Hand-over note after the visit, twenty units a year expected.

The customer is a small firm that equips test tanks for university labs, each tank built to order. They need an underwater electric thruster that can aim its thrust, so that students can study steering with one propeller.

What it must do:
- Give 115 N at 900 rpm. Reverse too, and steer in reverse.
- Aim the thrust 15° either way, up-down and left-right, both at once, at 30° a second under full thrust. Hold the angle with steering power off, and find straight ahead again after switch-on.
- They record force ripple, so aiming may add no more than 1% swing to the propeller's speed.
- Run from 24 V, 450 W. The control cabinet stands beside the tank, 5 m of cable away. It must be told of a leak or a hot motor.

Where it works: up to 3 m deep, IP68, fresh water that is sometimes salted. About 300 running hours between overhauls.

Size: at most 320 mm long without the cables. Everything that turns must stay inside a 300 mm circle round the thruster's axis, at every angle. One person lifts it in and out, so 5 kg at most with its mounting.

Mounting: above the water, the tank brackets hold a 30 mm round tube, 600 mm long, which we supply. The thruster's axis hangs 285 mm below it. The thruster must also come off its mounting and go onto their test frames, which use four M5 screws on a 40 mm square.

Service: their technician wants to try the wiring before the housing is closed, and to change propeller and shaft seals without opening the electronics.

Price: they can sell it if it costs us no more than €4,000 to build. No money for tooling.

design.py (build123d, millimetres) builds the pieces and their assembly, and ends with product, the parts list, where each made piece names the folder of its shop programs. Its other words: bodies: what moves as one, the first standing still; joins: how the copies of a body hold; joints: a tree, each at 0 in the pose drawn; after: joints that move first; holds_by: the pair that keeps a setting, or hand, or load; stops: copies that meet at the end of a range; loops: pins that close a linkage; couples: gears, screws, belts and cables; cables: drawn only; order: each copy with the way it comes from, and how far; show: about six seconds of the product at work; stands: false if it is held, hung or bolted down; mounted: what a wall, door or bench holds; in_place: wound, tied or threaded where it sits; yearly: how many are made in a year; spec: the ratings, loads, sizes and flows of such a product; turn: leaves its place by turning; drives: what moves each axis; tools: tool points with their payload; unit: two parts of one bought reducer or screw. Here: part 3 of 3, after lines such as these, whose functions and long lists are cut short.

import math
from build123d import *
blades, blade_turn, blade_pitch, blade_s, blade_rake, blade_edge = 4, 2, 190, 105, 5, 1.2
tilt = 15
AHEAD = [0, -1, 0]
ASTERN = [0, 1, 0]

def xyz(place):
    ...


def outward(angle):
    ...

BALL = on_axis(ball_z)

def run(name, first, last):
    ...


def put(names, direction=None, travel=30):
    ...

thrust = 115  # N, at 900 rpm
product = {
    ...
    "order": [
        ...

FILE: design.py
        put("Anode-1", ASTERN),
        put("Anode screw-1", ASTERN),
        put("Drive dog-1", AHEAD, 80),
        put("Drive pin-1", outward(blade_turn)),
        put("Propeller-1", AHEAD, 80),
        put("Propeller washer-1", AHEAD),
        put("Propeller nut-1", AHEAD),
        {"group": "strut", "steps": [put("Foot-1"), put("Strut-1", [0, 0, 1])]},
        put("@strut", [0, 0, 1]),
        put(run("Foot screw", 1, 4), [0, 0, 1]),
        put("Clamp body-1", AHEAD),
        put("Strut cap-1", ASTERN),
        put("Hinge pin-1", [0, 0, 1]),
        put("Clamp screw-1", ASTERN),
        put("Cross tube-1", AHEAD, 40),
        put("Tube cap-1", AHEAD),
        put("Hinge pin-2", [1, 0, 0]),
        put("Torque screw-1", AHEAD, 50),
        put("Clamp screw-2", AHEAD),
        *[put(f"Tube plug-{n}", direction) for n, direction in enumerate(([0, 0, 1], [1, 0, 0], [-1, 0, 0]), 1)],
        {"put": run("Cable tie", 1, 3), "in_place": "tied"},
    ],
    "show": [
        {"move": {"spin": 360 * k, "ball.lean": pitch * tilt, "ball.tilt": yaw * tilt}, "seconds": 1, "steady": True}
        for k, (pitch, yaw) in enumerate([(0, 0), (1, 0), (1, 1), (-1, 1), (-1, -1), (1, -1), (0, 0)], 1)
    ],
    "spec": {
        "grams": 4000,  # an estimate: 3 kg for the thruster, 1 kg for strut, clamp and cross tube
        "volts": 24,
        "watts": 450,
        "ip": 68,
        "loads": [{"on": "Propeller-1", "newtons": thrust, "way": ASTERN, "at": xyz(BALL * Pos(0, 0, blade_s))}, {"joint": "spin", "newton_metres": 3.2}],
        "mates": [["Saddle-1", "holes 40"]],
    },
    "stands": False,
    "mounted": ["Cross tube-1"],
}
